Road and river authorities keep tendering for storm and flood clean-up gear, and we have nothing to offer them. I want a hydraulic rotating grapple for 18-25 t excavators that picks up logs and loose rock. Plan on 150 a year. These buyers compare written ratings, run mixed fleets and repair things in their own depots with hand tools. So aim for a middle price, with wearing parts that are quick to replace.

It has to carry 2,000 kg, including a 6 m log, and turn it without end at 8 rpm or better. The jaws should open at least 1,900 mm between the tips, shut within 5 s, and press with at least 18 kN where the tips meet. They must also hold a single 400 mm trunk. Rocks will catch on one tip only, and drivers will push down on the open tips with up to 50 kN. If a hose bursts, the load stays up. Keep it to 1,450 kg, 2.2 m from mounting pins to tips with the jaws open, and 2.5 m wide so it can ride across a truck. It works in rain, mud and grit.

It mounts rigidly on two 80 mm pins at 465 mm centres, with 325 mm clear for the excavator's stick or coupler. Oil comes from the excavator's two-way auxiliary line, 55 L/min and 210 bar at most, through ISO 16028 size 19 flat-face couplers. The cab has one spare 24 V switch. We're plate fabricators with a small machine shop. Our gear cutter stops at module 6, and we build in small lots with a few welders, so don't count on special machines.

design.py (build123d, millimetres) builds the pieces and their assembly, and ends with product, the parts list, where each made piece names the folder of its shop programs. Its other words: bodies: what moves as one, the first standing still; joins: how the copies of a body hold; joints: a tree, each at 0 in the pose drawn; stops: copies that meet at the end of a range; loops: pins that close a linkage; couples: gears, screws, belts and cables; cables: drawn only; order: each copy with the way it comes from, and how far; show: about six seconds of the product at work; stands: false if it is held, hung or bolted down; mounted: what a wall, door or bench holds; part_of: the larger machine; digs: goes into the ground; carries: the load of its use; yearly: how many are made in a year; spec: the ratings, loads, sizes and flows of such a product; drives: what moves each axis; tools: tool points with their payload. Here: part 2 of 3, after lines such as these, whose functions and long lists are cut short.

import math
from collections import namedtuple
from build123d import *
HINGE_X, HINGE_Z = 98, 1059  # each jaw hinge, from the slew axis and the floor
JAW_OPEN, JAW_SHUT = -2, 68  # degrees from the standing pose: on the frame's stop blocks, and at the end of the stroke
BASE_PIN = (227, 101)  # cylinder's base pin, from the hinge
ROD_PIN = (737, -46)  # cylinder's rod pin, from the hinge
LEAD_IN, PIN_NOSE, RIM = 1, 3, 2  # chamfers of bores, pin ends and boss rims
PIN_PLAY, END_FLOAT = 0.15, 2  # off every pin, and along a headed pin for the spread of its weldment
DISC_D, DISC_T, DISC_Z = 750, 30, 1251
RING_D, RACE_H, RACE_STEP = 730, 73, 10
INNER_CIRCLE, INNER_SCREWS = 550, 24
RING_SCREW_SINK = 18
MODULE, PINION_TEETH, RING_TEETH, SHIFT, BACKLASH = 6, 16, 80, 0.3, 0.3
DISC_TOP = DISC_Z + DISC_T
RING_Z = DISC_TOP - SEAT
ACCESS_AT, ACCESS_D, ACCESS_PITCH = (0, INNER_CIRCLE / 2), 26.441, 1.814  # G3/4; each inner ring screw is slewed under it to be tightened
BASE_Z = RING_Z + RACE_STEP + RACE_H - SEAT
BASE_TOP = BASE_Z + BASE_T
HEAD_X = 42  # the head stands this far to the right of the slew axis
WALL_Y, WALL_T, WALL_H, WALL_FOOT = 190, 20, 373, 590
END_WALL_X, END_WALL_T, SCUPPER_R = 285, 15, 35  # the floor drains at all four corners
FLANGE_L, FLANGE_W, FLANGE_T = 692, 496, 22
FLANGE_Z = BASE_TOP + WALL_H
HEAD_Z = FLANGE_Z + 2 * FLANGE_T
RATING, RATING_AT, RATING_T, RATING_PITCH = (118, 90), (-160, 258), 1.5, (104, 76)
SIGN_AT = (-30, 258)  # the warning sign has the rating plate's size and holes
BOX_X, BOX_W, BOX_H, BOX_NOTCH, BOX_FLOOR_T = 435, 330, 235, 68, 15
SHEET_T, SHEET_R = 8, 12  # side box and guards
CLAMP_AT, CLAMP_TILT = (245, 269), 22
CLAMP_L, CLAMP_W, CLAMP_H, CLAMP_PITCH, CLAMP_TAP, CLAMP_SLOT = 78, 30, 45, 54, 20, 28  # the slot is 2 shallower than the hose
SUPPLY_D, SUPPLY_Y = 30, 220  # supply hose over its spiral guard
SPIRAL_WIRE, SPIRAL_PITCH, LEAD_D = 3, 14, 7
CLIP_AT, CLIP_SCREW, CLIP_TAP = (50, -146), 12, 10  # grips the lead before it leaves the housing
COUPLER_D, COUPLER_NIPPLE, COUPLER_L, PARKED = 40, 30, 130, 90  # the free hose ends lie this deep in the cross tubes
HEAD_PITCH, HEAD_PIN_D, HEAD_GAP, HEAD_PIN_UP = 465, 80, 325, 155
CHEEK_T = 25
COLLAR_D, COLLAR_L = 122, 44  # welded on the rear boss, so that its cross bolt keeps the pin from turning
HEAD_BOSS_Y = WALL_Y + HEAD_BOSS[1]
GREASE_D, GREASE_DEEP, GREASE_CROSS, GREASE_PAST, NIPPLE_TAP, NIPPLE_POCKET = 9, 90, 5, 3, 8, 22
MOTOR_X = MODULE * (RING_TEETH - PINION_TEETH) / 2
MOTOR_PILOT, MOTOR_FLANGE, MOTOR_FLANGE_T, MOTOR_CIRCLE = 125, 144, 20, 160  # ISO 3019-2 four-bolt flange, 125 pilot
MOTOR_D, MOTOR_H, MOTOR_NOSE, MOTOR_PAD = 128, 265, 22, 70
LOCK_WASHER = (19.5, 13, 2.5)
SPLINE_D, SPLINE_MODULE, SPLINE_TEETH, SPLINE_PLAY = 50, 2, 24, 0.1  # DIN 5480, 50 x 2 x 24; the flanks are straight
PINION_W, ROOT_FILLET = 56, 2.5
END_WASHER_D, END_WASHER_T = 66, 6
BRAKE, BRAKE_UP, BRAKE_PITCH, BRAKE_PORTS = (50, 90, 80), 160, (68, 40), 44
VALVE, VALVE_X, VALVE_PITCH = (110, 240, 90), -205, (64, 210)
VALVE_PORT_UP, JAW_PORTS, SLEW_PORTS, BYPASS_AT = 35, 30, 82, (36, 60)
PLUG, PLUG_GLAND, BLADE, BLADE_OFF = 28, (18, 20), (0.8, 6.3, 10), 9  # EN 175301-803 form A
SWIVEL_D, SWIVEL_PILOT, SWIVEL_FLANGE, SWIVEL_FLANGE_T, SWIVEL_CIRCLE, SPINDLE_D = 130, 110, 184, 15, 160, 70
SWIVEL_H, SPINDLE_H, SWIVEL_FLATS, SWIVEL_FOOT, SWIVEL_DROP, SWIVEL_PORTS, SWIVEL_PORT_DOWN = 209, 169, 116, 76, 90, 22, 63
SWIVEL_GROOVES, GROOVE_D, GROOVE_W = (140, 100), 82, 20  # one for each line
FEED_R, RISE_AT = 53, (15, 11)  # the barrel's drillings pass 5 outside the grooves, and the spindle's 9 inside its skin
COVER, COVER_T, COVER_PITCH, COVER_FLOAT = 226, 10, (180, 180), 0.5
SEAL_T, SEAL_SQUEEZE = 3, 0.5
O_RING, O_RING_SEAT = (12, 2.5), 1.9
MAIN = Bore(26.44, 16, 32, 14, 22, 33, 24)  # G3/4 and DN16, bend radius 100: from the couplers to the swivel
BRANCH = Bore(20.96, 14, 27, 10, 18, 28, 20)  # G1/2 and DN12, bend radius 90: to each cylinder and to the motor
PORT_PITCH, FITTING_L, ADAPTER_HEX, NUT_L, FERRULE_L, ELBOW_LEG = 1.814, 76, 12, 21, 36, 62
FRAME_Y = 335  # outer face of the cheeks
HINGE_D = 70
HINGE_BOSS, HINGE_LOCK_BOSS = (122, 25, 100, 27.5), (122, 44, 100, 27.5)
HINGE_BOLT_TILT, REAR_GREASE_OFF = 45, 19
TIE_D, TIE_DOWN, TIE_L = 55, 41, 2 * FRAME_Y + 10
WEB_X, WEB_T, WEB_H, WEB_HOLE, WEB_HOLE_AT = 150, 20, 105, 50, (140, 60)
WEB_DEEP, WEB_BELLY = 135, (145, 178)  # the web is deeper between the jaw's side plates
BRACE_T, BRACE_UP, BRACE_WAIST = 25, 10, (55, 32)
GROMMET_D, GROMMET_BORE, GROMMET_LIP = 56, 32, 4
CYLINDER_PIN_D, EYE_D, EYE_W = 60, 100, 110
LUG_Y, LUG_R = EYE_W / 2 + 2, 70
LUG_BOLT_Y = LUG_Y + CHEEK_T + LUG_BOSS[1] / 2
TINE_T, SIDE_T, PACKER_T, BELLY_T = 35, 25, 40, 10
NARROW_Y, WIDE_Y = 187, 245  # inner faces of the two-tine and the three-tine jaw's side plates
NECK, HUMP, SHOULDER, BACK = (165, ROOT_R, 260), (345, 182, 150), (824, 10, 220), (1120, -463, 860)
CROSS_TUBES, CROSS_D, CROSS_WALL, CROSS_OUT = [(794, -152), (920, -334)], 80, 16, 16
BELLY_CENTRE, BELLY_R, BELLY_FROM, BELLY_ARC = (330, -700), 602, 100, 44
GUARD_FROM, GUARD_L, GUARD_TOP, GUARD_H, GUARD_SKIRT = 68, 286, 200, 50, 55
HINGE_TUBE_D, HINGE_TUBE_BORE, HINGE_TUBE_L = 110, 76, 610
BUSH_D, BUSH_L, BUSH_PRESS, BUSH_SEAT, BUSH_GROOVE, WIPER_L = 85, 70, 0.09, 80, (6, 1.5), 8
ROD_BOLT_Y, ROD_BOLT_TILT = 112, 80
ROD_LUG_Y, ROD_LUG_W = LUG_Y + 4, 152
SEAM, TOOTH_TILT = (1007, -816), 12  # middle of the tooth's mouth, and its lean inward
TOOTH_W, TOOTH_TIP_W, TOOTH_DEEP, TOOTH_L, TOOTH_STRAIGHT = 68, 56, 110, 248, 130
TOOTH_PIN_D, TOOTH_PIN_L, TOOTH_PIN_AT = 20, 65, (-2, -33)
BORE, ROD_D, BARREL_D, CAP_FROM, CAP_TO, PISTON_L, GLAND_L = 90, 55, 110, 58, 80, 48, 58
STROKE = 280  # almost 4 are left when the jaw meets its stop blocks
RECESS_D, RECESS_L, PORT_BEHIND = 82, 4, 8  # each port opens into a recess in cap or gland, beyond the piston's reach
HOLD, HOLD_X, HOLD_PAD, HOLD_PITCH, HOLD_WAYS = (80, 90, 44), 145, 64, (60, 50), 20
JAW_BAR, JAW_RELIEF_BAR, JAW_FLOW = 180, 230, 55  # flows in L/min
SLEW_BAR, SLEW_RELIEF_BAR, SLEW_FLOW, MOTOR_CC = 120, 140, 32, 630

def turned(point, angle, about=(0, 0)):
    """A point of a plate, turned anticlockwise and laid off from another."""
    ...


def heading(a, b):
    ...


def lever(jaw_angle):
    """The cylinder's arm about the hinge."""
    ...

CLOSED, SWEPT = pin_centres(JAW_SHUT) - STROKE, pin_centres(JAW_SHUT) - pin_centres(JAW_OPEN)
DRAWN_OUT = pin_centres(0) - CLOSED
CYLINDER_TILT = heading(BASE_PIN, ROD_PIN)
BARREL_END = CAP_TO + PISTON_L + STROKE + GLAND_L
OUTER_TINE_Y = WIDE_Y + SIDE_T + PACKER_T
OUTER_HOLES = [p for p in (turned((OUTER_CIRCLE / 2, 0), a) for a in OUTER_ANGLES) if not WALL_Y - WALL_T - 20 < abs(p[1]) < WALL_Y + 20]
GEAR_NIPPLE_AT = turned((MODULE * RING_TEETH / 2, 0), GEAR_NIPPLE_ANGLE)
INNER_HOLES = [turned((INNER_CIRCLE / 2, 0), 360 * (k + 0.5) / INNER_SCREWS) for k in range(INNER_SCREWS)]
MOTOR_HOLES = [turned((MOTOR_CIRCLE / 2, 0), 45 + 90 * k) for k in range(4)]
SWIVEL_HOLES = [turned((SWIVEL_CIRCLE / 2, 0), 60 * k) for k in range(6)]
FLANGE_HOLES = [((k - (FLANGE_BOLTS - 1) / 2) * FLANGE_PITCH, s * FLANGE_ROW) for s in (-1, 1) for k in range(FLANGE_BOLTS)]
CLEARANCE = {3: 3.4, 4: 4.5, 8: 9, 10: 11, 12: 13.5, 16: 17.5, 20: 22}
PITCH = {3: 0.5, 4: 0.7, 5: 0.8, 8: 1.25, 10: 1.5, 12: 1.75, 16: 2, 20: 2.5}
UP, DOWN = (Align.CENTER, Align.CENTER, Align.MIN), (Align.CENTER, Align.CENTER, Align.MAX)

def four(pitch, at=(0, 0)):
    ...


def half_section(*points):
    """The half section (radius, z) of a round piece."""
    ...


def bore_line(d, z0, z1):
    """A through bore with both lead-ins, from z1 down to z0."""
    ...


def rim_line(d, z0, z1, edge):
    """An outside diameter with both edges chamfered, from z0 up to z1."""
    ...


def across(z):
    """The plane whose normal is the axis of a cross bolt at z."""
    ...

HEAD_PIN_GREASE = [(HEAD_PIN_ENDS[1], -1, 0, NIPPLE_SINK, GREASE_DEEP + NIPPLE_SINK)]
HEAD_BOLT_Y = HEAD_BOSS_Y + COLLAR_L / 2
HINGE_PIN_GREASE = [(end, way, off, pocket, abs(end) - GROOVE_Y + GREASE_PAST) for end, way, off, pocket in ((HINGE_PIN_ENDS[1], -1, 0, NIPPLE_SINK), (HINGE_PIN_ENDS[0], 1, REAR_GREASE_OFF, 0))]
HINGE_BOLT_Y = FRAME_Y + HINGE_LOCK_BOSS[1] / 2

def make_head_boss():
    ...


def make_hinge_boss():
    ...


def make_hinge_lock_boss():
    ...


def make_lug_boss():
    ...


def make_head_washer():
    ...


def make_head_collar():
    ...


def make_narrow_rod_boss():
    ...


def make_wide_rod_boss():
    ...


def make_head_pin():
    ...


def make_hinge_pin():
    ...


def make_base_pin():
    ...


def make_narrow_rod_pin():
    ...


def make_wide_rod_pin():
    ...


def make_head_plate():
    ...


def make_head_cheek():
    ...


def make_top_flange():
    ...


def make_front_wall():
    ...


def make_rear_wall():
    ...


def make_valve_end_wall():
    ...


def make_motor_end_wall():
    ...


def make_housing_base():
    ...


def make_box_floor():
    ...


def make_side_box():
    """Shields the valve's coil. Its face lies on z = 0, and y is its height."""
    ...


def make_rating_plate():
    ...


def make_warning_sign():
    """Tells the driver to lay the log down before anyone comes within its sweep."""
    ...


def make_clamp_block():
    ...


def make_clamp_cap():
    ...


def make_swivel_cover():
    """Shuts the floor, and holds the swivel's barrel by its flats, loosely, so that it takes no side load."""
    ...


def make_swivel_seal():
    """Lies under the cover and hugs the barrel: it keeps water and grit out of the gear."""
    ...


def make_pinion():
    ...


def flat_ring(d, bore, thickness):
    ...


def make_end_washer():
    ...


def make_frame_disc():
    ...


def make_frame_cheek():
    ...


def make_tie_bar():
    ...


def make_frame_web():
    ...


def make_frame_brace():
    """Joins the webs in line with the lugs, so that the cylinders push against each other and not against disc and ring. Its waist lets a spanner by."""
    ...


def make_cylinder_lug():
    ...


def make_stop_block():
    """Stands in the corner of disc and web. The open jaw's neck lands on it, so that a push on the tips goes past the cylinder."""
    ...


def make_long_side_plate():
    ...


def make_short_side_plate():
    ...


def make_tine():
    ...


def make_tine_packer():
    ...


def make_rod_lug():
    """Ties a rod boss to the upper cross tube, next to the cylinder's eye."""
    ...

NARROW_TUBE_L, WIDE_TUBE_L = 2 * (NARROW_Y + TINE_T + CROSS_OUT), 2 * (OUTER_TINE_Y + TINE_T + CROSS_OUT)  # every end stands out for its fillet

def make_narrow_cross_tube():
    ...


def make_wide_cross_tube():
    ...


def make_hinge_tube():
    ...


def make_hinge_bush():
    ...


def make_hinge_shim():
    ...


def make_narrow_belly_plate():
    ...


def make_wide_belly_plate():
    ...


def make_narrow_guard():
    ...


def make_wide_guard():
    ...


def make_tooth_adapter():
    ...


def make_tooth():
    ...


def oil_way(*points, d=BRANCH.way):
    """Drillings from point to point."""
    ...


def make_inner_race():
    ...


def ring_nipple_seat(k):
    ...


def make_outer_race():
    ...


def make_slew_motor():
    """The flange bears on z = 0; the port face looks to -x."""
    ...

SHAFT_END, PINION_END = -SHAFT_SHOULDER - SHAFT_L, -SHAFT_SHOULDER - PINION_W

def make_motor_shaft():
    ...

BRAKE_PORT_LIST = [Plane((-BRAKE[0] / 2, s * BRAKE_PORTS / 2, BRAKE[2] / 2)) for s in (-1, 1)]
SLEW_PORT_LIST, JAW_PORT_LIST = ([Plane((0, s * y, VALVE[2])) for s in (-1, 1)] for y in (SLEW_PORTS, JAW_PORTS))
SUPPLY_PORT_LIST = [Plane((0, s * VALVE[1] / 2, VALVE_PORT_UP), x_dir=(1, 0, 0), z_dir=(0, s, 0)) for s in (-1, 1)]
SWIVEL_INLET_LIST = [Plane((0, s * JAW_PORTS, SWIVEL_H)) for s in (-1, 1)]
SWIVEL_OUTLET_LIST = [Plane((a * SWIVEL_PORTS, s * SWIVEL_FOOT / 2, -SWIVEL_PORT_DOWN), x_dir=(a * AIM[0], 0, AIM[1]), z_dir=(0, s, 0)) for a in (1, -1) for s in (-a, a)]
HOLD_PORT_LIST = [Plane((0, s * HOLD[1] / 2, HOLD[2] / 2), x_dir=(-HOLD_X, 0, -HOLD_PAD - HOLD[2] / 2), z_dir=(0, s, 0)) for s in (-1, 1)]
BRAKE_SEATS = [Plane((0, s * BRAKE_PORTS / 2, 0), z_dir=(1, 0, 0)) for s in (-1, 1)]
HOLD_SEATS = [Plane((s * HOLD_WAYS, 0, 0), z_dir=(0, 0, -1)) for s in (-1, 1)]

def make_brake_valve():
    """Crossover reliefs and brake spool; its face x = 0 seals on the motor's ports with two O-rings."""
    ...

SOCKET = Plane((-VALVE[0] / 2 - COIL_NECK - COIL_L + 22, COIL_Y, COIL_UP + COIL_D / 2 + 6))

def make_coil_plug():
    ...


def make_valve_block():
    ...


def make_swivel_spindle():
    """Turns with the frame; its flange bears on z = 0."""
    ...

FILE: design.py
def make_swivel_barrel():
    bore, top, foot = SPINDLE_D / 2 + 0.05, SPINDLE_H, SWIVEL_FLANGE_T + 0.5
    with BuildPart() as part:
        revolve(half_section((bore, foot), *rim_line(SWIVEL_D, foot, SWIVEL_H, LEAD_IN), (0, SWIVEL_H), (0, top + 0.1), (bore + 5, top + 0.1), (bore + 5, top - 8.1), (bore, top - 8.1)), Axis.Z)
        with Locations((0, 0, BASE_Z - DISC_TOP)), GridLocations(0, SWIVEL_FLATS + 20, 1, 2):
            Box(SWIVEL_D, 20, SWIVEL_H, align=UP, mode=Mode.SUBTRACT)
        with Locations(*SWIVEL_INLET_LIST):
            Hole(MAIN.port / 2, MAIN.deep)
        level = top + 13
        for s, groove in zip((-1, 1), SWIVEL_GROOVES):  # a cross drilling joins each line to its own groove only
            with Locations((0, 0, groove)):
                Cylinder(GROOVE_D / 2, GROOVE_W, mode=Mode.SUBTRACT)
            add(oil_way((0, s * JAW_PORTS, SWIVEL_H), (0, s * JAW_PORTS, level), (s * FEED_R, 0, level), (s * FEED_R, 0, groove), (s * bore, 0, groove), d=MAIN.way), mode=Mode.SUBTRACT)
    return part.part


BASE_EYE_SEAT, ROD_EYE_SEAT = Plane((0, 0, 1 - EYE_D / 2), z_dir=(0, 0, -1)), Plane((CLOSED, 0, EYE_D / 2 - 1))


def eye(x, nipple_seat):
    """A bushed cylinder eye along y, with its grease way."""
    with BuildPart() as part:
        with BuildSketch(Plane.XY.shift_origin((x, 0, 0))):
            Polygon(*rim_line(EYE_D, -EYE_W / 2, EYE_W / 2, RIM), *bore_line(CYLINDER_PIN_D, -EYE_W / 2, EYE_W / 2), align=None)
        revolve(axis=Axis((x, 0, 0), (0, 1, 0)))
        with Locations(nipple_seat):
            Cylinder(8, 2, align=UP, mode=Mode.SUBTRACT)
            Hole(5, NIPPLE_TAP)
            Hole(2, EYE_D / 2)
    return part.part


def along_x(x):
    return Plane.YZ.offset(x)


def make_cylinder_barrel():
    """The base pin lies on y; from the valve pad a rib leads to the cap, and a steel pipe to the gland."""
    gland, annulus = BARREL_END - GLAND_L, (BORE + ROD_D) / 4
    feed, cap_port, gland_port = HOLD_X + HOLD[0] / 2 + 17, CAP_TO - PORT_BEHIND, gland + PORT_BEHIND
    pipe_z, under_pad = BARREL_D / 2 + 10, HOLD_PAD - 9
    with BuildPart() as part:
        add(eye(0, BASE_EYE_SEAT))
        with Locations(along_x(EYE_D / 2 - 12)):
            Cylinder(38, CAP_FROM, align=UP)
        with Locations(along_x(CAP_FROM)):
            Cylinder(BARREL_D / 2, BARREL_END - CAP_FROM, align=UP)
        with Locations((HOLD_X, 0, 0)):
            Box(HOLD[0] + 4, HOLD_PITCH[1] + 20, HOLD_PAD, align=UP)
            Box(HOLD_X - CAP_FROM - 2, 32, HOLD_PAD, align=(Align.MAX, Align.CENTER, Align.MIN))
        with Locations((feed, 0, 0), (gland_port, 0, 0)):
            Box(32, 32, pipe_z + 12, align=UP)
        with Locations(Plane((feed, 0, pipe_z), z_dir=(1, 0, 0))):
            Cylinder(8, gland_port - feed, align=UP)
        with Locations(along_x(CAP_TO)):
            Cylinder(BORE / 2, PISTON_L + STROKE, align=UP, mode=Mode.SUBTRACT)
            Cylinder(ROD_D / 2 + 0.05, BARREL_END, align=UP, mode=Mode.SUBTRACT)
        with Locations(along_x(CAP_TO - RECESS_L), along_x(gland)):
            Cylinder(RECESS_D / 2, RECESS_L, align=UP, mode=Mode.SUBTRACT)
        with Locations(*[(*p, HOLD_PAD) for p in four(HOLD_PITCH, (HOLD_X, 0))]):
            Hole(4, 14)  # M8
        add(oil_way((HOLD_X - HOLD_WAYS, 0, HOLD_PAD), (HOLD_X - HOLD_WAYS, 0, under_pad), (cap_port, 0, under_pad), (cap_port, 0, annulus - 1), (CAP_TO, 0, annulus - 1)), mode=Mode.SUBTRACT)
        add(oil_way((HOLD_X + HOLD_WAYS, 0, HOLD_PAD), (HOLD_X + HOLD_WAYS, 0, under_pad), (feed, 0, under_pad), (feed, 0, pipe_z),
                    (gland_port, 0, pipe_z), (gland_port, 0, annulus - 1), (gland, 0, annulus - 1)), mode=Mode.SUBTRACT)
    return part.part


def make_cylinder_rod():
    """Drawn in the barrel's coordinates, fully in."""
    with BuildPart() as part:
        with Locations(along_x(CAP_TO)):
            Cylinder(BORE / 2 - 0.05, PISTON_L, align=UP)
            Cylinder(ROD_D / 2, CLOSED - CAP_TO - EYE_D / 2 + 12, align=UP)
        add(eye(CLOSED, ROD_EYE_SEAT))
    return part.part


def make_holding_valve():
    with BuildPart() as part:
        Box(*HOLD, align=UP)
        with Locations(*HOLD_PORT_LIST):
            Hole(BRANCH.port / 2, BRANCH.deep)
        with Locations(*[(*p, HOLD[2]) for p in four(HOLD_PITCH)]):
            CounterBoreHole(CLEARANCE[8] / 2, 7.5, 9)
        with Locations(*HOLD_SEATS):
            Hole(O_RING[0] / 2 + O_RING[1], O_RING_SEAT)
        for s in (-1, 1):
            add(oil_way((0, s * HOLD[1] / 2, HOLD[2] / 2), (0, s * HOLD_WAYS, HOLD[2] / 2), (s * HOLD_WAYS, 0, HOLD[2] / 2), (s * HOLD_WAYS, 0, 0)), mode=Mode.SUBTRACT)
    return part.part


def port_adapter(size):
    """A stud with its bonded seal, and the hose's swivel nut on it."""
    with BuildPart() as part:
        Cylinder(size.port / 2, size.deep - 2, align=DOWN)
        Cylinder(size.port / 2, ADAPTER_HEX + 2, align=UP)
        for z, high in ((0, ADAPTER_HEX), (ADAPTER_HEX + 2, NUT_L)):
            with BuildSketch(Plane.XY.offset(z)):
                RegularPolygon(size.flats / 2, 6, major_radius=False)
            extrude(amount=high)
    return part.part


def straight_end(size):
    with BuildPart() as part:
        add(port_adapter(size))
        Cylinder(size.tube / 2, FITTING_L, align=UP)
        with Locations((0, 0, FITTING_L)):
            Cylinder(size.ferrule / 2, FERRULE_L, align=DOWN)
        Hole(size.way / 2)
    return part.part


ELBOW_OUT = SUPPLY_Y - VALVE[1] / 2


def bent_end(size):
    with BuildPart() as part:
        add(port_adapter(size))
        with BuildLine(Plane.XZ) as path:
            FilletPolyline((0, 0), (0, ELBOW_OUT), (ELBOW_LEG, ELBOW_OUT), radius=20)
        with BuildSketch():
            Circle(size.tube / 2)
        sweep(path=path.line)
        with Locations(across(ELBOW_OUT).offset(ELBOW_LEG)):
            Cylinder(size.ferrule / 2, FERRULE_L, align=DOWN)
        with BuildSketch():
            Circle(size.way / 2)
        sweep(path=path.line, mode=Mode.SUBTRACT)
        Cylinder(size.way / 2, size.deep, align=DOWN, mode=Mode.SUBTRACT)
    return part.part


def make_hose_end():
    return straight_end(BRANCH)


def make_hose_elbow():
    return bent_end(BRANCH)


def make_main_hose_end():
    return straight_end(MAIN)


def make_main_hose_elbow():
    return bent_end(MAIN)


def make_hose_grommet():
    lip, neck, face, end = GROMMET_D / 2, WEB_HOLE / 2, WEB_T / 2, WEB_T / 2 + GROMMET_LIP
    half = [(neck, face), (lip, face), (neck, end)]
    with BuildPart() as part:
        revolve(half_section(*[(r, -z) for r, z in half[::-1]], *half, *bore_line(GROMMET_BORE, -end, end)), Axis.Z)
    return part.part


CLIP_W, CLIP_T, CLIP_LINER, CLIP_BEND, CLIP_END = 12, 0.8, 1.5, 1.9, 18
CLIP_UP = LEAD_D / 2 + CLIP_LINER + CLIP_T


def make_clip_band():
    loop, leg = CLIP_UP - CLIP_T / 2, 1.5 * CLIP_T + 0.2
    fall = math.degrees(math.asin((CLIP_UP - leg - CLIP_BEND) / (loop + CLIP_BEND)))
    knee = (loop + CLIP_BEND) * math.cos(math.radians(fall))
    with BuildPart() as part:
        with BuildLine(Plane.XZ) as path:
            Line((CLIP_END, CLIP_T / 2), (0, CLIP_T / 2))
            CenterArc((0, CLIP_UP), loop, -90, -270 - fall)
            CenterArc((knee, leg + CLIP_BEND), CLIP_BEND, 180 - fall, 90 + fall)
            Line((knee, leg), (CLIP_END, leg))
        with BuildSketch(across(CLIP_T / 2).offset(CLIP_END)):
            Rectangle(CLIP_W, CLIP_T)
        sweep(path=path.line)
        with Locations((CLIP_SCREW, 0)):
            Hole(5.3 / 2)
        fillet(part.edges().filter_by(Axis.Z).group_by(Axis.X)[-1], 0.4 * CLIP_W)
    return part.part


def make_clip_liner():
    with BuildPart() as part:
        with BuildSketch(Plane.YZ) as channel:
            with Locations((0, CLIP_LINER / 2)):
                Rectangle(CLIP_W + 2.4, CLIP_LINER + 2 * CLIP_T)
            with Locations((0, CLIP_T / 2)):
                Rectangle(CLIP_W + 0.1, CLIP_T + 0.1, mode=Mode.SUBTRACT)
            with Locations((0, -0.5)):
                Rectangle(CLIP_W - 4, 1.2, mode=Mode.SUBTRACT)
        extrude(amount=4.36)
        revolve(channel.sketch, Axis((0, 0, CLIP_UP), (0, 1, 0)), 278)
        split(bisect_by=Plane.XY)
    return part.part


def make_hose_coupler():
    """Ferrule, hexagon and the flat-face nipple of ISO 16028, size 19, that the carrier's line takes."""
    r, nipple, ferrule, neck, bore = COUPLER_D / 2, COUPLER_NIPPLE / 2, MAIN.ferrule / 2, MAIN.tube / 2, MAIN.way / 2
    with BuildPart() as part:
        revolve(half_section((bore, 0), (ferrule, 0), (ferrule, FERRULE_L), (neck, FERRULE_L), (neck, 52), (r, 52), (r, 100), (nipple, 103), (nipple, 112), (nipple - 1.5, 113.5), (nipple - 1.5, 117),
                             (nipple, 118.5), (nipple, COUPLER_L - LEAD_IN), (nipple - LEAD_IN, COUPLER_L), (bore, COUPLER_L)), Axis.Z)
        with BuildSketch(Plane.XY.offset(40)):
            RegularPolygon(MAIN.flats / 2, 6, major_radius=False)
            Circle(bore, mode=Mode.SUBTRACT)
        extrude(amount=12)
    return part.part


def make_lead_plug():
    with BuildPart() as part:
        with BuildSketch(along_x(0)), Locations((0, 9)):
            RectangleRounded(18, 18, 4)
        extrude(amount=44)
        with Locations((16, 0, 18)):
            Box(20, 8, 3, align=UP)  # latch
    return part.part


def make_wiper():
    r, lip = BUSH_D / 2 + 0.08, (HINGE_D - PIN_PLAY) / 2 - 0.4  # the case is tight in its seat, and the lip on the pin
    with BuildPart() as part:
        revolve(half_section((r, 0), (r, WIPER_L), (r - 2, WIPER_L), (r - 2, 3), (lip + 1.5, WIPER_L), (lip, WIPER_L), (lip, WIPER_L - 2), (lip + 2, 0)), Axis.Z)
    return part.part


# ================= Standard parts
def make_grease_nipple():
    with BuildPart() as part:
        Cylinder(5, 5.5, align=DOWN)
        with BuildSketch():
            RegularPolygon(5.5, 6, major_radius=False, rotation=30)
        extrude(amount=3)
        revolve(half_section((0, 3), (3, 3), (2.45, 4.4), (2.45, 5.8), (3.25, 6.8), (3.25, 7.9), (1.6, 10.5), (0, 10.5)), Axis.Z)
    return part.part


def make_o_ring():
    with BuildPart() as part:
        Torus(sum(O_RING) / 2, O_RING[1] / 2)
    return part.part


def make_access_plug():
    r, collar, relief = ACCESS_D / 2, 16, 1.5 * ACCESS_PITCH
    with BuildPart() as part:
        revolve(half_section((0, -16), (r - 1.3, -16), (r, -14.7), (r, -relief), (r - 1.45, -relief), (r - 1.45, 0), (collar, 0), (collar, 3.5), (collar - 0.5, 4), (0, 4)), Axis.Z)
        with BuildSketch(Plane.XY.offset(4)):
            RegularPolygon(6, 6, major_radius=False)
        extrude(amount=-9, mode=Mode.SUBTRACT)
    return part.part


def make_tooth_pin():
    with BuildPart() as part:
        bore = TOOTH_PIN_D / 2 - 4
        revolve(half_section((bore, 0), *rim_line(TOOTH_PIN_D, 0, TOOTH_PIN_L, 2), (bore, TOOTH_PIN_L)), Axis.Z)
        Box(2.4, TOOTH_PIN_D, TOOTH_PIN_L, align=(Align.CENTER, Align.MAX, Align.MIN), mode=Mode.SUBTRACT)  # the slot lies in the line of the load
    return part.part


def cap_screw(d, length):
    head, key = {3: (5.5, 2.5), 5: (8.5, 4), 8: (13, 6), 10: (16, 8), 12: (18, 10), 16: (24, 14)}[d]
    with BuildPart() as part:
        revolve(half_section((0, -length), (d / 2 - 0.6, -length), (d / 2, 0.6 - length), (d / 2, 0), (head / 2, 0), (head / 2, 0.9 * d), (head / 2 - 0.1 * d, d), (0, d)), Axis.Z)
        with BuildSketch(Plane.XY.offset(d)):
            RegularPolygon(key / 2, 6, major_radius=False)
        extrude(amount=-0.55 * d, mode=Mode.SUBTRACT)
    return part.part


def make_button_screw():
    with BuildPart() as part:
        revolve(half_section((0, -8), (1.55, -8), (2, -7.5), (2, 0), (3.8, 0), (3.8, 0.4), (3.1, 1.3), (1.6, 2.2), (0, 2.2)), Axis.Z)
        with BuildSketch(Plane.XY.offset(2.2)):
            RegularPolygon(1.25, 6, major_radius=False)
        extrude(amount=-1.3, mode=Mode.SUBTRACT)
    return part.part


def hexagon(d, high):
    """A head or nut on z = 0, 1.5 d across its flats."""
    flats = 0.75 * d
    with BuildPart() as part:
        with BuildSketch():
            RegularPolygon(flats, 6, major_radius=False)
        extrude(amount=high)
        revolve(half_section((0, 0), *rim_line(2.4 * flats, 0, high, 0.21 * flats), (0, high)), Axis.Z, mode=Mode.INTERSECT)
    return part.part


def hex_bolt(d, length):
    with BuildPart() as part:
        add(hexagon(d, 0.625 * d))
        revolve(half_section((0, -length), (d / 2 - 0.6, -length), (d / 2, 0.6 - length), (d / 2, 0), (0, 0)), Axis.Z)
    return part.part


NUT_H = {12: 10.8, 16: 14.8, 20: 18}


def lock_nut(d):
    high = NUT_H[d]
    with BuildPart() as part:
        add(hexagon(d, high))
        with Locations((0, 0, high)):
            Cone(0.7 * d, 0.6 * d, 0.3 * d, align=UP)
        Hole(d / 2)
    return part.part


# ================= Places
FRONT, REAR = Rot(90, 0, 0), Rot(-90, 0, 0)  # a piece's z looks to the front or to the rear
FACES = ((-1, FRONT), (1, REAR))
HALVES = (Rot(0, 0, 0), Rot(0, 0, 180))  # the right half, and the left
RIGHT, LEFT = JAWS = [half * Pos(HINGE_X, 0, HINGE_Z) for half in HALVES]
BARRELS = [jaw * Pos(BASE_PIN[0], 0, BASE_PIN[1]) * Rot(0, -CYLINDER_TILT, 0) for jaw in JAWS]
HOLDS = [barrel * Pos(HOLD_X, 0, HOLD_PAD) for barrel in BARRELS]
HEAD_PINS = [Pos(HEAD_X + s * HEAD_PITCH / 2, 0, HEAD_Z + HEAD_PIN_UP) for s in (1, -1)]
MOTOR, VALVE_AT, SWIVEL = Pos(MOTOR_X, 0, BASE_TOP), Pos(VALVE_X, 0, BASE_TOP), Pos(0, 0, DISC_TOP)
BRAKE_AT = MOTOR * Pos(-MOTOR_PAD, 0, BRAKE_UP)
OUTER_RACE = Pos(0, 0, RING_Z + RACE_STEP)
CLAMPS = [Plane((CLAMP_AT[0], s * WALL_Y, BASE_TOP + CLAMP_AT[1]), x_dir=Vector(1, 0, 0).rotate(Axis.Y, -CLAMP_TILT), z_dir=(0, s, 0)).location for s in (-1, 1)]
COIL_PLUG, LEAD_PLUG = VALVE_AT * SOCKET.location, Pos(25, -275, BASE_TOP)
TOOTH_ROWS = [(RIGHT, y) for y in (-OUTER_TINE_Y - TINE_T / 2, 0, OUTER_TINE_Y + TINE_T / 2)] + [(LEFT, s * (NARROW_Y + TINE_T / 2)) for s in (-1, 1)]
TEETH = [jaw * Pos(SEAM[0], y, SEAM[1]) * FRONT * Rot(0, 0, -TOOTH_TILT) for jaw, y in TOOTH_ROWS]


def pair(inner_y, thickness):
    """Two upright plates, front and rear, with their inner faces at inner_y."""
    return [Pos(0, y, 0) * FRONT for y in (-inner_y, inner_y + thickness)]


def on_pin(place, y):
    """Two round pieces on one axis, front and rear, looking outward from y."""
    return [place * Pos(0, s * y, 0) * face for s, face in FACES]


def at(jaw, point):
    return jaw * Pos(point[0], 0, point[1])


def on_faces(*units):
    return [place * face.location for place, faces in units for face in faces]


def pin_place(side, point, tilt):
    """A pin's z looks to the front on both sides, and its x runs along its cross bolt."""
    return Pos(side * (HINGE_X + point[0]), 0, HINGE_Z + point[1]) * FRONT * Rot(0, 0, tilt if side > 0 else 180 - tilt)


def bolt_place(pin_at, y, boss_d, nut=False):
    return pin_at * Pos((-boss_d if nut else boss_d) / 2, 0, -y) * Rot(0, -90 if nut else 90, 0)


HINGE_PINS = [pin_place(s, (0, 0), HINGE_BOLT_TILT) for s in (1, -1)]
BASE_PINS = [pin_place(s, BASE_PIN, 0) for s in (1, -1)]
ROD_PINS = [pin_place(s, ROD_PIN, ROD_BOLT_TILT) for s in (1, -1)]
HEAD_PIN_PLACES = [place * FRONT * Rot(0, 0, 90) for place in HEAD_PINS]
BACKWARD = Rot(180, 0, 0)  # turns a boss round on its pin, and keeps its cross hole
BACK_SLOPE = heading(HUMP, SHOULDER)
GUARD_AT = FRONT * Location(turned((GUARD_FROM, GUARD_H), BACK_SLOPE, HUMP), BACK_SLOPE) * Plane((0, 0, 0), x_dir=(0, 0, -1), z_dir=(0, -1, 0)).location
BELLY_AT = FRONT * Location(BELLY_CENTRE, BELLY_FROM) * Plane((BELLY_R + BELLY_T, 0, 0), x_dir=(0, -1, 0), z_dir=(-1, 0, 0)).location
MAIN_ELBOWS, MAIN_ENDS = on_faces((VALVE_AT, SUPPLY_PORT_LIST)), on_faces((VALVE_AT, JAW_PORT_LIST), (SWIVEL, SWIVEL_INLET_LIST))
HOSE_ENDS = on_faces((VALVE_AT, SLEW_PORT_LIST), (BRAKE_AT, BRAKE_PORT_LIST))
ELBOWS = on_faces((SWIVEL, SWIVEL_OUTLET_LIST), *[(hold, HOLD_PORT_LIST) for hold in HOLDS])
O_RINGS = [seat * Pos(0, 0, -O_RING_SEAT / 2) for seat in on_faces((BRAKE_AT, BRAKE_SEATS), *[(hold, HOLD_SEATS) for hold in HOLDS])]
GROMMETS = [half * Pos(0, s * WEB_HOLE_AT[0], DISC_Z - WEB_HOLE_AT[1]) * along_x(WEB_X - WEB_T / 2).location for half in HALVES for s in (-1, 1)]
COVER_AT = Pos(0, 0, BASE_TOP + SEAL_T - SEAL_SQUEEZE)
STOP_ROWS = [(RIGHT, WIDE_Y + SIDE_T / 2), (LEFT, NARROW_Y + TINE_T / 2)]  # over the middle of each side plate
CLIP = Pos(*CLIP_AT, BASE_TOP) * Rot(0, 0, 90)
COUPLERS = [at(RIGHT, p) * Pos(0, PARKED - WIDE_TUBE_L / 2, CROSS_WALL + (COUPLER_D - CROSS_D) / 2) * REAR for p in CROSS_TUBES]
NIPPLES = [*[place * Pos(0, off, end + way * pocket) * Rot(90 + 90 * way, 0, 0) for places, ways in ((HEAD_PIN_PLACES, HEAD_PIN_GREASE), (HINGE_PINS, HINGE_PIN_GREASE))
             for end, way, off, pocket, _ in ways for place in places], *[OUTER_RACE * ring_nipple_seat(k).location for k in range(2)],
           *[place for barrel in BARRELS for place in (barrel * BASE_EYE_SEAT.location, barrel * Pos(DRAWN_OUT, 0, 0) * ROD_EYE_SEAT.location)], Pos(*GEAR_NIPPLE_AT, BASE_TOP)]

if __name__ == "__main__":
    head_cheek, head_boss, head_pin, head_washer, head_collar = make_head_cheek(), make_head_boss(), make_head_pin(), make_head_washer(), make_head_collar()
    frame_cheek, web, lug, lug_boss = make_frame_cheek(), make_frame_web(), make_cylinder_lug(), make_lug_boss()
    hinge_boss, lock_boss, hinge_pin, base_pin = make_hinge_boss(), make_hinge_lock_boss(), make_hinge_pin(), make_base_pin()
    long_plate, short_plate, tine, packer = make_long_side_plate(), make_short_side_plate(), make_tine(), make_tine_packer()
    narrow_tube, wide_tube, narrow_boss, wide_boss = make_narrow_cross_tube(), make_wide_cross_tube(), make_narrow_rod_boss(), make_wide_rod_boss()
    hinge_tube, bush, wiper, shim, rod_lug = make_hinge_tube(), make_hinge_bush(), make_wiper(), make_hinge_shim(), make_rod_lug()
    adapter, tooth, tooth_pin = make_tooth_adapter(), make_tooth(), make_tooth_pin()
    barrel, rod, holding_valve = make_cylinder_barrel(), make_cylinder_rod(), make_holding_valve()
    clamp_block, clamp_cap, hose_end, elbow, nipple = make_clamp_block(), make_clamp_cap(), make_hose_end(), make_hose_elbow(), make_grease_nipple()
    coupler, grommet, o_ring, lock_washer = make_hose_coupler(), make_hose_grommet(), make_o_ring(), flat_ring(*LOCK_WASHER)
    flange_bolt, flange_nut, flange_washer = hex_bolt(20, 80), lock_nut(20), flat_ring(37, 21, 3)
    cross_bolt, pin_bolt, nut_16, nut_12 = hex_bolt(16, 150), hex_bolt(12, 120), lock_nut(16), lock_nut(12)
    outer_screw, inner_screw, motor_screw = cap_screw(16, 45), cap_screw(16, 80), cap_screw(12, 45)
    swivel_screw, valve_screw, cover_screw = cap_screw(10, 30), cap_screw(10, 110), cap_screw(10, 25)
    brake_screw, hold_screw, clamp_screw, plate_screw = cap_screw(8, 60), cap_screw(8, 45), cap_screw(8, 25), make_button_screw()
    main_end, main_elbow, stop_block = make_main_hose_end(), make_main_hose_elbow(), make_stop_block()
    on_wall = Pos(0, -WALL_Y, BASE_TOP) * FRONT
    assembly = Compound(children=[
        Pos(HEAD_X, 0, HEAD_Z - FLANGE_T) * make_head_plate(),  # Head plate-1
        *[Pos(HEAD_X, 0, HEAD_Z) * p * head_cheek for p in pair(WALL_Y - CHEEK_T, CHEEK_T)],  # Head cheek
        *[p * head_boss for place in HEAD_PINS for p in on_pin(place, WALL_Y)],  # Head boss
        *[p * head_pin for p in HEAD_PIN_PLACES],  # Head pin
        *[p * Pos(0, 0, HEAD_BOSS_Y) * head_washer for p in HEAD_PIN_PLACES],  # Head washer
        *[p * BACKWARD * Pos(0, 0, HEAD_BOSS_Y) * head_collar for p in HEAD_PIN_PLACES],  # Head collar
        *[bolt_place(p, HEAD_BOLT_Y, COLLAR_D) * cross_bolt for p in HEAD_PIN_PLACES],  # Head cross bolt
        *[bolt_place(p, HEAD_BOLT_Y, COLLAR_D, True) * nut_16 for p in HEAD_PIN_PLACES],  # Head cross nut
        *[Pos(HEAD_X + x, y, HEAD_Z) * flange_bolt for x, y in FLANGE_HOLES],  # Flange bolt
        *[Pos(HEAD_X + x, y, FLANGE_Z) * BACKWARD * flange_washer for x, y in FLANGE_HOLES],  # Flange washer
        *[Pos(HEAD_X + x, y, FLANGE_Z - 3) * BACKWARD * flange_nut for x, y in FLANGE_HOLES],  # Flange nut
        Pos(HEAD_X, 0, FLANGE_Z) * make_top_flange(),  # Top flange-1
        Pos(0, WALL_T - WALL_Y, BASE_TOP) * FRONT * make_front_wall(),  # Front wall-1
        Pos(0, WALL_Y, BASE_TOP) * FRONT * make_rear_wall(),  # Rear wall-1
        Pos(0, 0, BASE_TOP) * along_x(-END_WALL_X).location * make_valve_end_wall(),  # Valve end wall-1
        Pos(0, 0, BASE_TOP) * along_x(END_WALL_X - END_WALL_T).location * make_motor_end_wall(),  # Motor end wall-1
        Pos(0, 0, BASE_Z) * make_housing_base(),  # Housing base-1
        Pos(*ACCESS_AT, BASE_TOP) * make_access_plug(),  # Access plug-1
        Pos(0, 0, BASE_TOP) * make_box_floor(),  # Box floor-1
        Pos(0, 0, BASE_TOP + BOX_FLOOR_T) * along_x(-BOX_X).location * make_side_box(),  # Side box-1
        on_wall * Pos(*RATING_AT) * make_rating_plate(),  # Rating plate-1
        *[on_wall * Pos(*p, RATING_T) * plate_screw for p in four(RATING_PITCH, RATING_AT)],  # Rating plate screw
        on_wall * Pos(*SIGN_AT) * make_warning_sign(),  # Warning sign-1
        *[on_wall * Pos(*p, RATING_T) * plate_screw for p in four(RATING_PITCH, SIGN_AT)],  # Warning sign screw
        *[p * clamp_block for p in CLAMPS],  # Clamp block
        *[p * Pos(0, 0, CLAMP_H) * clamp_cap for p in CLAMPS],  # Clamp cap
        *[p * Pos(0, s * CLAMP_PITCH / 2, CLAMP_H + SHEET_T) * clamp_screw for p in CLAMPS for s in (-1, 1)],  # Clamp screw
        OUTER_RACE * make_outer_race(),  # Outer race-1
        Pos(0, 0, RING_Z) * make_inner_race(),  # Inner race-1
        *[Pos(*p, BASE_TOP) * outer_screw for p in OUTER_HOLES],  # Outer ring screw
        *[Pos(*p, RING_Z + RACE_H - RING_SCREW_SINK) * inner_screw for p in INNER_HOLES],  # Inner ring screw
        MOTOR * make_slew_motor(),  # Slew motor-1
        MOTOR * make_motor_shaft(),  # Motor shaft-1
        MOTOR * Pos(0, 0, PINION_END + PINION_W) * BACKWARD * make_pinion(),  # Pinion-1
        MOTOR * Pos(0, 0, PINION_END) * BACKWARD * make_end_washer(),  # End washer-1
        MOTOR * Pos(0, 0, PINION_END - END_WASHER_T) * BACKWARD * hex_bolt(12, 25),  # Pinion bolt-1
        *[MOTOR * Pos(*p, MOTOR_FLANGE_T) * lock_washer for p in MOTOR_HOLES],  # Motor washer
        *[MOTOR * Pos(*p, MOTOR_FLANGE_T + LOCK_WASHER[2]) * motor_screw for p in MOTOR_HOLES],  # Motor screw
        *[p * o_ring for p in O_RINGS],  # O-ring
        BRAKE_AT * make_brake_valve(),  # Brake valve-1
        *[BRAKE_AT * Pos(-BRAKE[0], y, z) * Rot(0, -90, 0) * brake_screw for y, z in four(BRAKE_PITCH)],  # Brake valve screw
        VALVE_AT * make_valve_block(),  # Valve block-1
        *[VALVE_AT * Pos(*p, VALVE[2]) * valve_screw for p in four(VALVE_PITCH)],  # Valve screw
        COIL_PLUG * make_coil_plug(),  # Coil plug-1
        COIL_PLUG * Pos(0, 0, PLUG) * cap_screw(3, 35),  # Coil plug screw-1
        LEAD_PLUG * make_lead_plug(),  # Lead plug-1
        CLIP * make_clip_band(),  # Clip band-1
        CLIP * make_clip_liner(),  # Clip liner-1
        CLIP * Pos(CLIP_SCREW, 0, 2 * CLIP_T + 0.2) * cap_screw(5, 10),  # Clip screw-1
        SWIVEL * make_swivel_spindle(),  # Swivel spindle-1
        SWIVEL * make_swivel_barrel(),  # Swivel barrel-1
        *[SWIVEL * Pos(*p, SWIVEL_FLANGE_T) * swivel_screw for p in SWIVEL_HOLES],  # Swivel screw
        Pos(0, 0, BASE_TOP) * make_swivel_seal(),  # Swivel seal-1
        COVER_AT * make_swivel_cover(),  # Swivel cover-1
        *[COVER_AT * Pos(*p, COVER_T) * cover_screw for p in four(COVER_PITCH)],  # Cover screw
        *[p * main_end for p in MAIN_ENDS],  # Main hose end
        *[p * main_elbow for p in MAIN_ELBOWS],  # Main hose elbow
        *[p * hose_end for p in HOSE_ENDS],  # Hose end
        *[p * elbow for p in ELBOWS],  # Hose elbow
        *[p * grommet for p in GROMMETS],  # Hose grommet
        *[p * coupler for p in COUPLERS],  # Hose coupler
        *[p * nipple for p in NIPPLES],  # Grease nipple
        Pos(0, 0, DISC_Z) * make_frame_disc(),  # Frame disc-1
        *[Pos(0, 0, HINGE_Z) * p * frame_cheek for p in pair(FRAME_Y - CHEEK_T, CHEEK_T)],  # Frame cheek
        *[half * Pos(0, 0, DISC_Z) * along_x(WEB_X - WEB_T).location * web for half in HALVES],  # Frame web
        Pos(0, 0, DISC_Z - WEB_DEEP + BRACE_UP) * make_frame_brace(),  # Frame brace-1
        *[jaw * p * stop_block for jaw, y in STOP_ROWS for p in pair(y - CHEEK_T / 2, CHEEK_T)],  # Stop block
        Pos(0, 0, HINGE_Z - TIE_DOWN) * FRONT * make_tie_bar(),  # Tie bar-1
        *[p * Pos(0, 0, FRAME_Y) * hinge_boss for p in HINGE_PINS],  # Hinge boss
        *[p * BACKWARD * Pos(0, 0, FRAME_Y) * lock_boss for p in HINGE_PINS],  # Hinge lock boss
        *[at(jaw, BASE_PIN) * p * lug for jaw in JAWS for p in pair(LUG_Y, CHEEK_T)],  # Cylinder lug
        *[p * lug_boss for jaw in JAWS for p in on_pin(at(jaw, BASE_PIN), LUG_Y + CHEEK_T)],  # Lug boss
        *[p * hinge_pin for p in HINGE_PINS],  # Hinge pin

        *[bolt_place(p, HINGE_BOLT_Y, HINGE_BOSS[0]) * cross_bolt for p in HINGE_PINS],  # Hinge cross bolt
        *[bolt_place(p, HINGE_BOLT_Y, HINGE_BOSS[0], True) * nut_16 for p in HINGE_PINS],  # Hinge cross nut
        *[p * shim for jaw in JAWS for p in on_pin(jaw, HINGE_TUBE_L / 2)],  # Hinge shim
        *[p * base_pin for p in BASE_PINS],  # Base pin
        *[bolt_place(p, y, EYE_D) * pin_bolt for pins, y in ((BASE_PINS, LUG_BOLT_Y), (ROD_PINS, ROD_BOLT_Y)) for p in pins],  # Pin cross bolt
        *[bolt_place(p, y, EYE_D, True) * nut_12 for pins, y in ((BASE_PINS, LUG_BOLT_Y), (ROD_PINS, ROD_BOLT_Y)) for p in pins],  # Pin cross nut
        *[p * barrel for p in BARRELS],  # Cylinder barrel
        *[p * Pos(DRAWN_OUT, 0, 0) * rod for p in BARRELS],  # Cylinder rod
        *[p * holding_valve for p in HOLDS],  # Holding valve
        *[p * Pos(*q, HOLD[2] - 9) * hold_screw for p in HOLDS for q in four(HOLD_PITCH)],  # Holding valve screw
        *[jaw * FRONT * hinge_tube for jaw in JAWS],  # Hinge tube
        *[p * bush for jaw in JAWS for p in on_pin(jaw, HINGE_TUBE_L / 2 - BUSH_SEAT)],  # Hinge bush
        *[p * wiper for jaw in JAWS for p in on_pin(jaw, HINGE_TUBE_L / 2 - BUSH_SEAT + BUSH_L)],  # Hinge wiper
        *[jaw * p * rod_lug for jaw in JAWS for p in pair(ROD_LUG_Y, CHEEK_T)],  # Rod lug
        *[RIGHT * p * short_plate for p in pair(WIDE_Y, SIDE_T)],  # Short side plate
        *[RIGHT * p * packer for p in pair(WIDE_Y + SIDE_T, PACKER_T)],  # Tine packer
        *[jaw * Pos(0, y + TINE_T / 2, 0) * FRONT * tine for jaw, y in TOOTH_ROWS[:3]],  # Tine
        *[at(RIGHT, p) * FRONT * wide_tube for p in CROSS_TUBES],  # Wide cross tube
        *[ROD_PINS[0] * Rot(a, 0, 0) * Pos(0, 0, LUG_Y) * wide_boss for a in (0, 180)],  # Wide rod boss
        RIGHT * BELLY_AT * make_wide_belly_plate(),  # Wide belly plate-1
        RIGHT * GUARD_AT * make_wide_guard(),  # Wide guard-1
        ROD_PINS[0] * make_wide_rod_pin(),  # Wide rod pin-1
        *[LEFT * p * long_plate for p in pair(NARROW_Y, TINE_T)],  # Long side plate
        *[at(LEFT, p) * FRONT * narrow_tube for p in CROSS_TUBES],  # Narrow cross tube
        *[ROD_PINS[1] * Rot(a, 0, 0) * Pos(0, 0, LUG_Y) * narrow_boss for a in (0, 180)],  # Narrow rod boss
        LEFT * BELLY_AT * make_narrow_belly_plate(),  # Narrow belly plate-1
        LEFT * GUARD_AT * make_narrow_guard(),  # Narrow guard-1
        ROD_PINS[1] * make_narrow_rod_pin(),  # Narrow rod pin-1
        *[p * adapter for p in TEETH],  # Tooth adapter
        *[p * tooth for p in TEETH],  # Tooth
        *[p * Pos(*TOOTH_PIN_AT, -TOOTH_PIN_L / 2) * tooth_pin for p in TEETH],  # Tooth pin
    ])


# ================= The product
def copies(name, *numbers):
    return [f"{name}-{n}" for n in numbers]


def first(name, count):
    return copies(name, *range(1, count + 1))


def made(material, finish, *names):
    return {name: {"folder": name.lower().replace(" ", "_"), "material": material, "finish": finish} for name in names}


def standard(name):
    return {"bought": name, "finish": "blackened steel"}


def thread(face, d, pitch, deep, male=False):
    """A thread that goes down from a plane."""
    return {"male": male, "d": d, "pitch": pitch, "from": list(face.origin), "to": list(face.origin - face.z_dir * deep)}


def ports(size, *faces):
    return [thread(face, size.port, PORT_PITCH, size.deep) for face in faces]


def stud(size):
    return [thread(Plane.XY, size.port, PORT_PITCH, size.deep - 2, True)]


def unit(name, finish, grams, threads=(), material="steel"):
    return {"bought": name, "material": material, "finish": finish, "grams": grams, "threads": list(threads)}


def point(place, *p):
    return [round(v, 3) for v in (place * Pos(*p or (0, 0, 0))).position]


def way(place, *direction):
    return [round(b - a, 6) for a, b in zip(place.position, (place * Pos(*direction)).position)]


def put(names, direction=None, travel=None):
    names = [names] if isinstance(names, str) else names
    return {"put": names, "from": list(direction), "travel": travel} if direction else {"put": names}


def led(name, *moves):
    return {"put": [name], "path": [list(move) for move in moves]}


def screw_way(x, y):
    """A ring screw comes in from the side, or down through the side box."""
    return [(0, 0, 75), (-40, 0, 0), (0, 0, 450)] if x < 0 and abs(y) < BOX_W / 2 else [(0, 0, 58), (x / 2, y / 2, 0)]


def each(names, places, travel, direction=(0, 0, 1)):
    """A step for each copy, along its own axis."""
    return [put(name, way(place, *direction), travel) for name, place in zip(names, places)]


def welds(on, *names):
    return [[name, on, "weld"] for name in names]


GREEN, BLACK = "#23873f paint", "#1e1f21 paint"
PLATE, WEAR = "structural steel S355", "wear steel 450 HB"
RING = f"slewing ring {RING_D} x {RACE_H + RACE_STEP}, four-point ball, internal gear module {MODULE}, {RING_TEETH} hardened teeth, with lip seals"
ORBITAL = f"orbital hydraulic motor {MOTOR_CC} mL/rev, splined shaft DIN 5480 W{SPLINE_D} in taper roller bearings, {MOTOR_PILOT} pilot, internal drain check valves, 160 bar"
UNION = "hydraulic rotary union, 2 passages G3/4 with twin outlets G1/2, polyurethane seals, 250 bar"
CYLINDER = f"hydraulic cylinder {BORE}/{ROD_D} x {STROKE}, bushed eye ends for {CYLINDER_PIN_D} mm pins, 250 bar"
PUSH = JAW_BAR / 10 * math.pi * BORE ** 2 / 4  # 114 kN
JAW_TORQUES = [math.floor(PUSH * lever(a) / 1e5) * 100 for a in range(JAW_OPEN, JAW_SHUT + 1)]  # 17.2 kN m wide open, 28.4 where the tips meet
JAW_SPEED = round((JAW_SHUT - JAW_OPEN) * JAW_FLOW / 2 * 1e6 / 60 / (SWEPT * math.pi * BORE ** 2 / 4))
TIP_RADIUS = math.hypot(*turned((0, -TOOTH_L), -TOOTH_TILT, SEAM))
TIP_FORCE = round(1000 * max(JAW_TORQUES) * JAW_RELIEF_BAR / JAW_BAR / TIP_RADIUS, -2)  # prised open, until the holding valve yields
SLEW_RATIO = RING_TEETH / PINION_TEETH
SLEW_TORQUE = round(0.8 * SLEW_BAR * MOTOR_CC / (20 * math.pi) * SLEW_RATIO, -2)  # motor and mesh give 80 %
SLEW_SPEED = round(0.95 * SLEW_FLOW * 1000 / MOTOR_CC / SLEW_RATIO * 6)  # the motor leaks 5 %
FITTING, MAIN_FITTING = (f"for hose {hose}, with swivel nut, {port} adapter and bonded seal, 275 bar" for hose, port in (("DN12", "G1/2"), ("DN16", "G3/4")))
P_CLIP = "P-clip 7 mm, band 12 wide, rubber-lined steel, M5"
X, Y, Z, NX, NY, NZ = (1, 0, 0), (0, 1, 0), (0, 0, 1), (-1, 0, 0), (0, -1, 0), (0, 0, -1)

pieces = {
    **made(PLATE, GREEN, "Head plate", "Head cheek", "Head boss", "Head collar", "Top flange", "Front wall", "Rear wall", "Valve end wall", "Motor end wall", "Housing base", "Box floor", "Clamp block"),
    **made("mild steel S235", GREEN, "Side box", "Clamp cap", "Swivel cover"),
    **made("rubber NBR", "black rubber", "Swivel seal"),
    **made(PLATE, BLACK, "Frame disc", "Frame cheek", "Frame web", "Frame brace", "Stop block", "Tie bar", "Hinge boss", "Hinge lock boss", "Cylinder lug", "Lug boss", "Hinge tube", "Tine packer",
           "Wide cross tube", "Narrow cross tube", "Wide rod boss", "Narrow rod boss", "Rod lug"),
    **made("mild steel S235", BLACK, "Wide guard", "Narrow guard"),
    **made(WEAR, BLACK, "Long side plate", "Short side plate", "Tine", "Wide belly plate", "Narrow belly plate"),
    **made("alloy steel 42CrMo4", BLACK, "Hinge pin", "Base pin", "Wide rod pin", "Narrow rod pin", "Tooth"),  # pins from quenched and tempered bar
    **made("alloy steel 42CrMo4", BLACK, "Tooth adapter"),  # cast and normalised; its nose is hardened, and its welded end stays soft
    **made("alloy steel 42CrMo4", "zinc steel", "Head pin"),
    **made("steel C45", "zinc steel", "Head washer"),
    **made(PLATE, "zinc steel", "End washer"),
    **made("case-hardening steel 16MnCr5", "steel", "Pinion", "Hinge bush"),
    **made("phosphor bronze", "bronze", "Hinge shim"),
    **made("aluminium 5052-H32", "aluminium", "Rating plate"),
    **made("aluminium 5052-H32", "#f6b700 paint", "Warning sign"),
    "Outer race": unit(RING, BLACK, 59000, [*[thread(Plane((*p, RACE_H)), 16, PITCH[16], 36) for p in OUTER_HOLES], *[thread(ring_nipple_seat(k), 10, 1, NIPPLE_TAP) for k in range(2)]]),
    "Inner race": unit(RING, "steel", 62000),
    "Slew motor": unit(ORBITAL, BLACK, 23000, [thread(Plane((-MOTOR_PAD, y, z), z_dir=NX), 8, PITCH[8], 16) for y, z in four(BRAKE_PITCH, (0, BRAKE_UP))]),
    "Motor shaft": unit(ORBITAL, "steel", 2300, [thread(Plane((0, 0, SHAFT_END), z_dir=NZ), 12, PITCH[12], 28)]),
    "Brake valve": unit(f"motor brake valve with two crossover reliefs, G1/2, set to {SLEW_RELIEF_BAR} bar", "zinc steel", 2900, ports(BRANCH, *BRAKE_PORT_LIST)),
    "Valve block": unit(f"6/2 solenoid diverter valve block with reducing and flow valves and two bypass checks, G3/4, 90 L/min, {JAW_BAR} and {SLEW_BAR} bar, coil 24 V 36 W", "blackened steel", 18000,
                        [*ports(BRANCH, *SLEW_PORT_LIST), *ports(MAIN, *JAW_PORT_LIST, *SUPPLY_PORT_LIST), thread(SOCKET, 3, PITCH[3], 9)]),
    "Swivel spindle": unit(UNION, "zinc steel", 12000, ports(BRANCH, *SWIVEL_OUTLET_LIST)),
    "Swivel barrel": unit(UNION, "zinc steel", 14000, ports(MAIN, *SWIVEL_INLET_LIST)),
    "Cylinder barrel": unit(CYLINDER, BLACK, 19000, [thread(BASE_EYE_SEAT, 10, 1, NIPPLE_TAP), *[thread(Plane((*p, HOLD_PAD)), 8, PITCH[8], 14) for p in four(HOLD_PITCH, (HOLD_X, 0))]]),
    "Cylinder rod": unit(CYLINDER, "chrome", 13500, [thread(ROD_EYE_SEAT, 10, 1, NIPPLE_TAP)]),
    "Holding valve": unit(f"double overcentre valve, vented, flange mounted, G1/2, 90 L/min, set to {JAW_RELIEF_BAR} bar", BLACK, 2100, ports(BRANCH, *HOLD_PORT_LIST)),
    "Hose end": unit(f"crimped straight hose end {FITTING}", "zinc steel", 250, stud(BRANCH)),
    "Hose elbow": unit(f"crimped long-drop hose elbow {FITTING}", "zinc steel", 380, stud(BRANCH)),
    "Main hose end": unit(f"crimped straight hose end {MAIN_FITTING}", "zinc steel", 380, stud(MAIN)),
    "Main hose elbow": unit(f"crimped long-drop hose elbow {MAIN_FITTING}", "zinc steel", 560, stud(MAIN)),
    "Hose coupler": unit("flat-face quick coupler ISO 16028 size 19, male, with crimped tail DN16, 100 L/min, 250 bar", "zinc steel", 800),
    "Hose grommet": unit("slit rubber grommet 50 x 32 for a 20 mm wall", "black rubber", 38, material="rubber NBR"),
    "Clip band": unit(P_CLIP, "zinc steel", 4.7, material="zinc steel"),
    "Clip liner": {**unit(P_CLIP, "black rubber", 0.8, material="rubber"), "flexible": True},
    "Access plug": unit("screw plug DIN908 G3/4, steel, hexagon socket 12", "zinc steel", 79.8, [thread(Plane.XY.offset(-1.5 * ACCESS_PITCH), ACCESS_D, ACCESS_PITCH, 16 - 1.5 * ACCESS_PITCH, True)]),
    "Motor washer": unit("wedge-lock washer pair M12, DIN 25201, 13 x 19.5 x 2.5", "zinc steel", 3),
    "O-ring": {"bought": "ORING 12x2.5", "material": "rubber NBR", "finish": "black rubber"},
    "Coil plug": unit("valve plug EN 175301-803 form A with M16 cable gland and free-wheel diode, 24 V, IP65", "black plastic", 25, material="PA6"),
    "Lead plug": unit("sealed keyed 2-pole connector DT04-2P, 13 A", "black plastic", 12, material="PA6"),
    "Hinge wiper": unit("pin dust seal 70 x 85 x 8, steel case with NBR lip", "black rubber", 45, material="rubber NBR"),
    "Grease nipple": unit("grease nipple M10x1, DIN 71412 A, straight", "brass", 6.1, [thread(Plane.XY, 10, 1, 5.5, True)], "zinc steel"),
    "Tooth pin": unit("slotted spring pin ISO 8752 20 x 65, heavy duty, 280 kN", "blackened steel", 95, material="spring steel"),  # 20.7 across before it is driven in
    # Steel screws are class 10.9; those with neither lock nut nor wedge washer are set with medium thread lock.
    "Flange bolt": standard("ISO4017 M20x80"), "Flange washer": standard("ISO7089 M20"),
    "Flange nut": unit("full-height nylon-insert lock nut M20, ISO 7040, class 10", "blackened steel", 65, [thread(Plane.XY.offset(NUT_H[20]), 20, PITCH[20], NUT_H[20])]),  # proof load 260 kN
    "Head cross bolt": standard("ISO4017 M16x150"), "Head cross nut": standard("ISO7040 M16"),
    "Hinge cross bolt": standard("ISO4017 M16x150"), "Hinge cross nut": standard("ISO7040 M16"),
    "Pin cross bolt": standard("ISO4017 M12x120"), "Pin cross nut": standard("ISO7040 M12"),
    "Outer ring screw": standard("ISO4762 M16x45"), "Inner ring screw": standard("ISO4762 M16x80"),
    "Motor screw": standard("ISO4762 M12x45"), "Swivel screw": standard("ISO4762 M10x30"), "Pinion bolt": standard("ISO4017 M12x25"),
    "Valve screw": standard("ISO4762 M10x110"), "Cover screw": standard("ISO4762 M10x25"),
    "Brake valve screw": standard("ISO4762 M8x60"), "Holding valve screw": standard("ISO4762 M8x45"), "Clamp screw": standard("ISO4762 M8x25"),
    "Clip screw": standard("ISO4762 M5x10"), "Coil plug screw": standard("ISO4762 M3x35"), "Rating plate screw": {"bought": "ISO7380 M4x8", "finish": "stainless steel"},
    "Warning sign screw": {"bought": "ISO7380 M4x8", "finish": "stainless steel"},
}

bodies = {
    "housing": ["Housing base-1"],
    "frame": ["Frame disc-1", "Frame brace-1", "Tie bar-1", "Inner race-1", "Swivel spindle-1", *first("Frame cheek", 2), *first("Frame web", 2), *first("Hinge boss", 2), *first("Hinge lock boss", 2),
              *first("Stop block", 4), *first("Cylinder lug", 4), *first("Lug boss", 4), *first("Hinge pin", 2), *first("Hinge cross bolt", 2), *first("Hinge cross nut", 2), *first("Hinge shim", 4),
              *first("Base pin", 2), *first("Pin cross bolt", 2), *first("Pin cross nut", 2), *first("Inner ring screw", INNER_SCREWS), *first("Swivel screw", len(SWIVEL_HOLES)),
              *first("Hose elbow", 4), *first("Hose grommet", 4), *copies("Grease nipple", 3, 4, 5, 6)],
    "pinion": ["Pinion-1", "Motor shaft-1", "End washer-1", "Pinion bolt-1"],
    "right jaw": [*first("Short side plate", 2), *first("Tine packer", 2), *first("Tine", 3), *first("Hose coupler", 2)],
    "left jaw": first("Long side plate", 2),
}
joints = [
    {"name": "slew", "type": "hinge", "on": "housing", "moves": "frame", "at": [0, 0, RING_Z + RACE_H / 2], "axis": Z},
    {"name": "motor", "type": "hinge", "on": "housing", "moves": "pinion", "at": point(MOTOR), "axis": Z},
]
# All welds are MAG fillets: 12 on the adapters, 10 on plate and tubes, 6 on sheet and bosses; wear plate and adapters are preheated. The beads are left off
joins = [
    *welds("Head plate-1", *first("Head cheek", 2)), *welds("Head cheek-1", *copies("Head boss", 1, 3)), *welds("Head cheek-2", *copies("Head boss", 2, 4)),
    *welds("Head boss-2", "Head collar-1"), *welds("Head boss-4", "Head collar-2"),
    *[join for on in ("Housing base-1", "Top flange-1") for join in welds(on, "Front wall-1", "Rear wall-1", "Valve end wall-1", "Motor end wall-1")],
    *welds("Front wall-1", "Valve end wall-1", "Motor end wall-1", "Clamp block-1"), *welds("Rear wall-1", "Valve end wall-1", "Motor end wall-1", "Clamp block-2"),
    *welds("Box floor-1", "Housing base-1", "Side box-1"), *welds("Valve end wall-1", "Side box-1"),
    *welds("Frame disc-1", *first("Frame cheek", 2), *first("Frame web", 2), *first("Cylinder lug", 4)), *welds("Frame brace-1", *first("Frame web", 2)),
    *welds("Frame cheek-1", "Tie bar-1", *first("Frame web", 2), *first("Hinge boss", 2)), *welds("Frame cheek-2", "Tie bar-1", *first("Frame web", 2), *first("Hinge lock boss", 2)),
    *[join for n in range(1, 5) for join in welds(f"Cylinder lug-{n}", f"Lug boss-{n}", f"Frame web-{(n + 1) // 2}")],
    *[join for n in range(1, 5) for join in welds(f"Stop block-{n}", "Frame disc-1", f"Frame web-{(n + 1) // 2}")],
    *[join for n in (1, 2) for join in welds(f"Tine packer-{n}", f"Short side plate-{n}", f"Tine-{2 * n - 1}")],
    *[join for n in (1, 2, 3) for join in welds(f"Tine-{n}", f"Tooth adapter-{n}", *first("Wide cross tube", 2))],
    *welds("Long side plate-1", "Tooth adapter-4"), *welds("Long side plate-2", "Tooth adapter-5"),
    *[[f"Hose coupler-{n}", f"Wide cross tube-{n}", "rests"] for n in (1, 2)],
    *[[f"Tooth pin-{n}", f"Tooth adapter-{n}", "press"] for n in range(1, 6)],
    *[[f"{name}-{n}", f"Hinge tube-{(n + 1) // 2}", "press"] for name in ("Hinge bush", "Hinge wiper") for n in range(1, 5)],
]
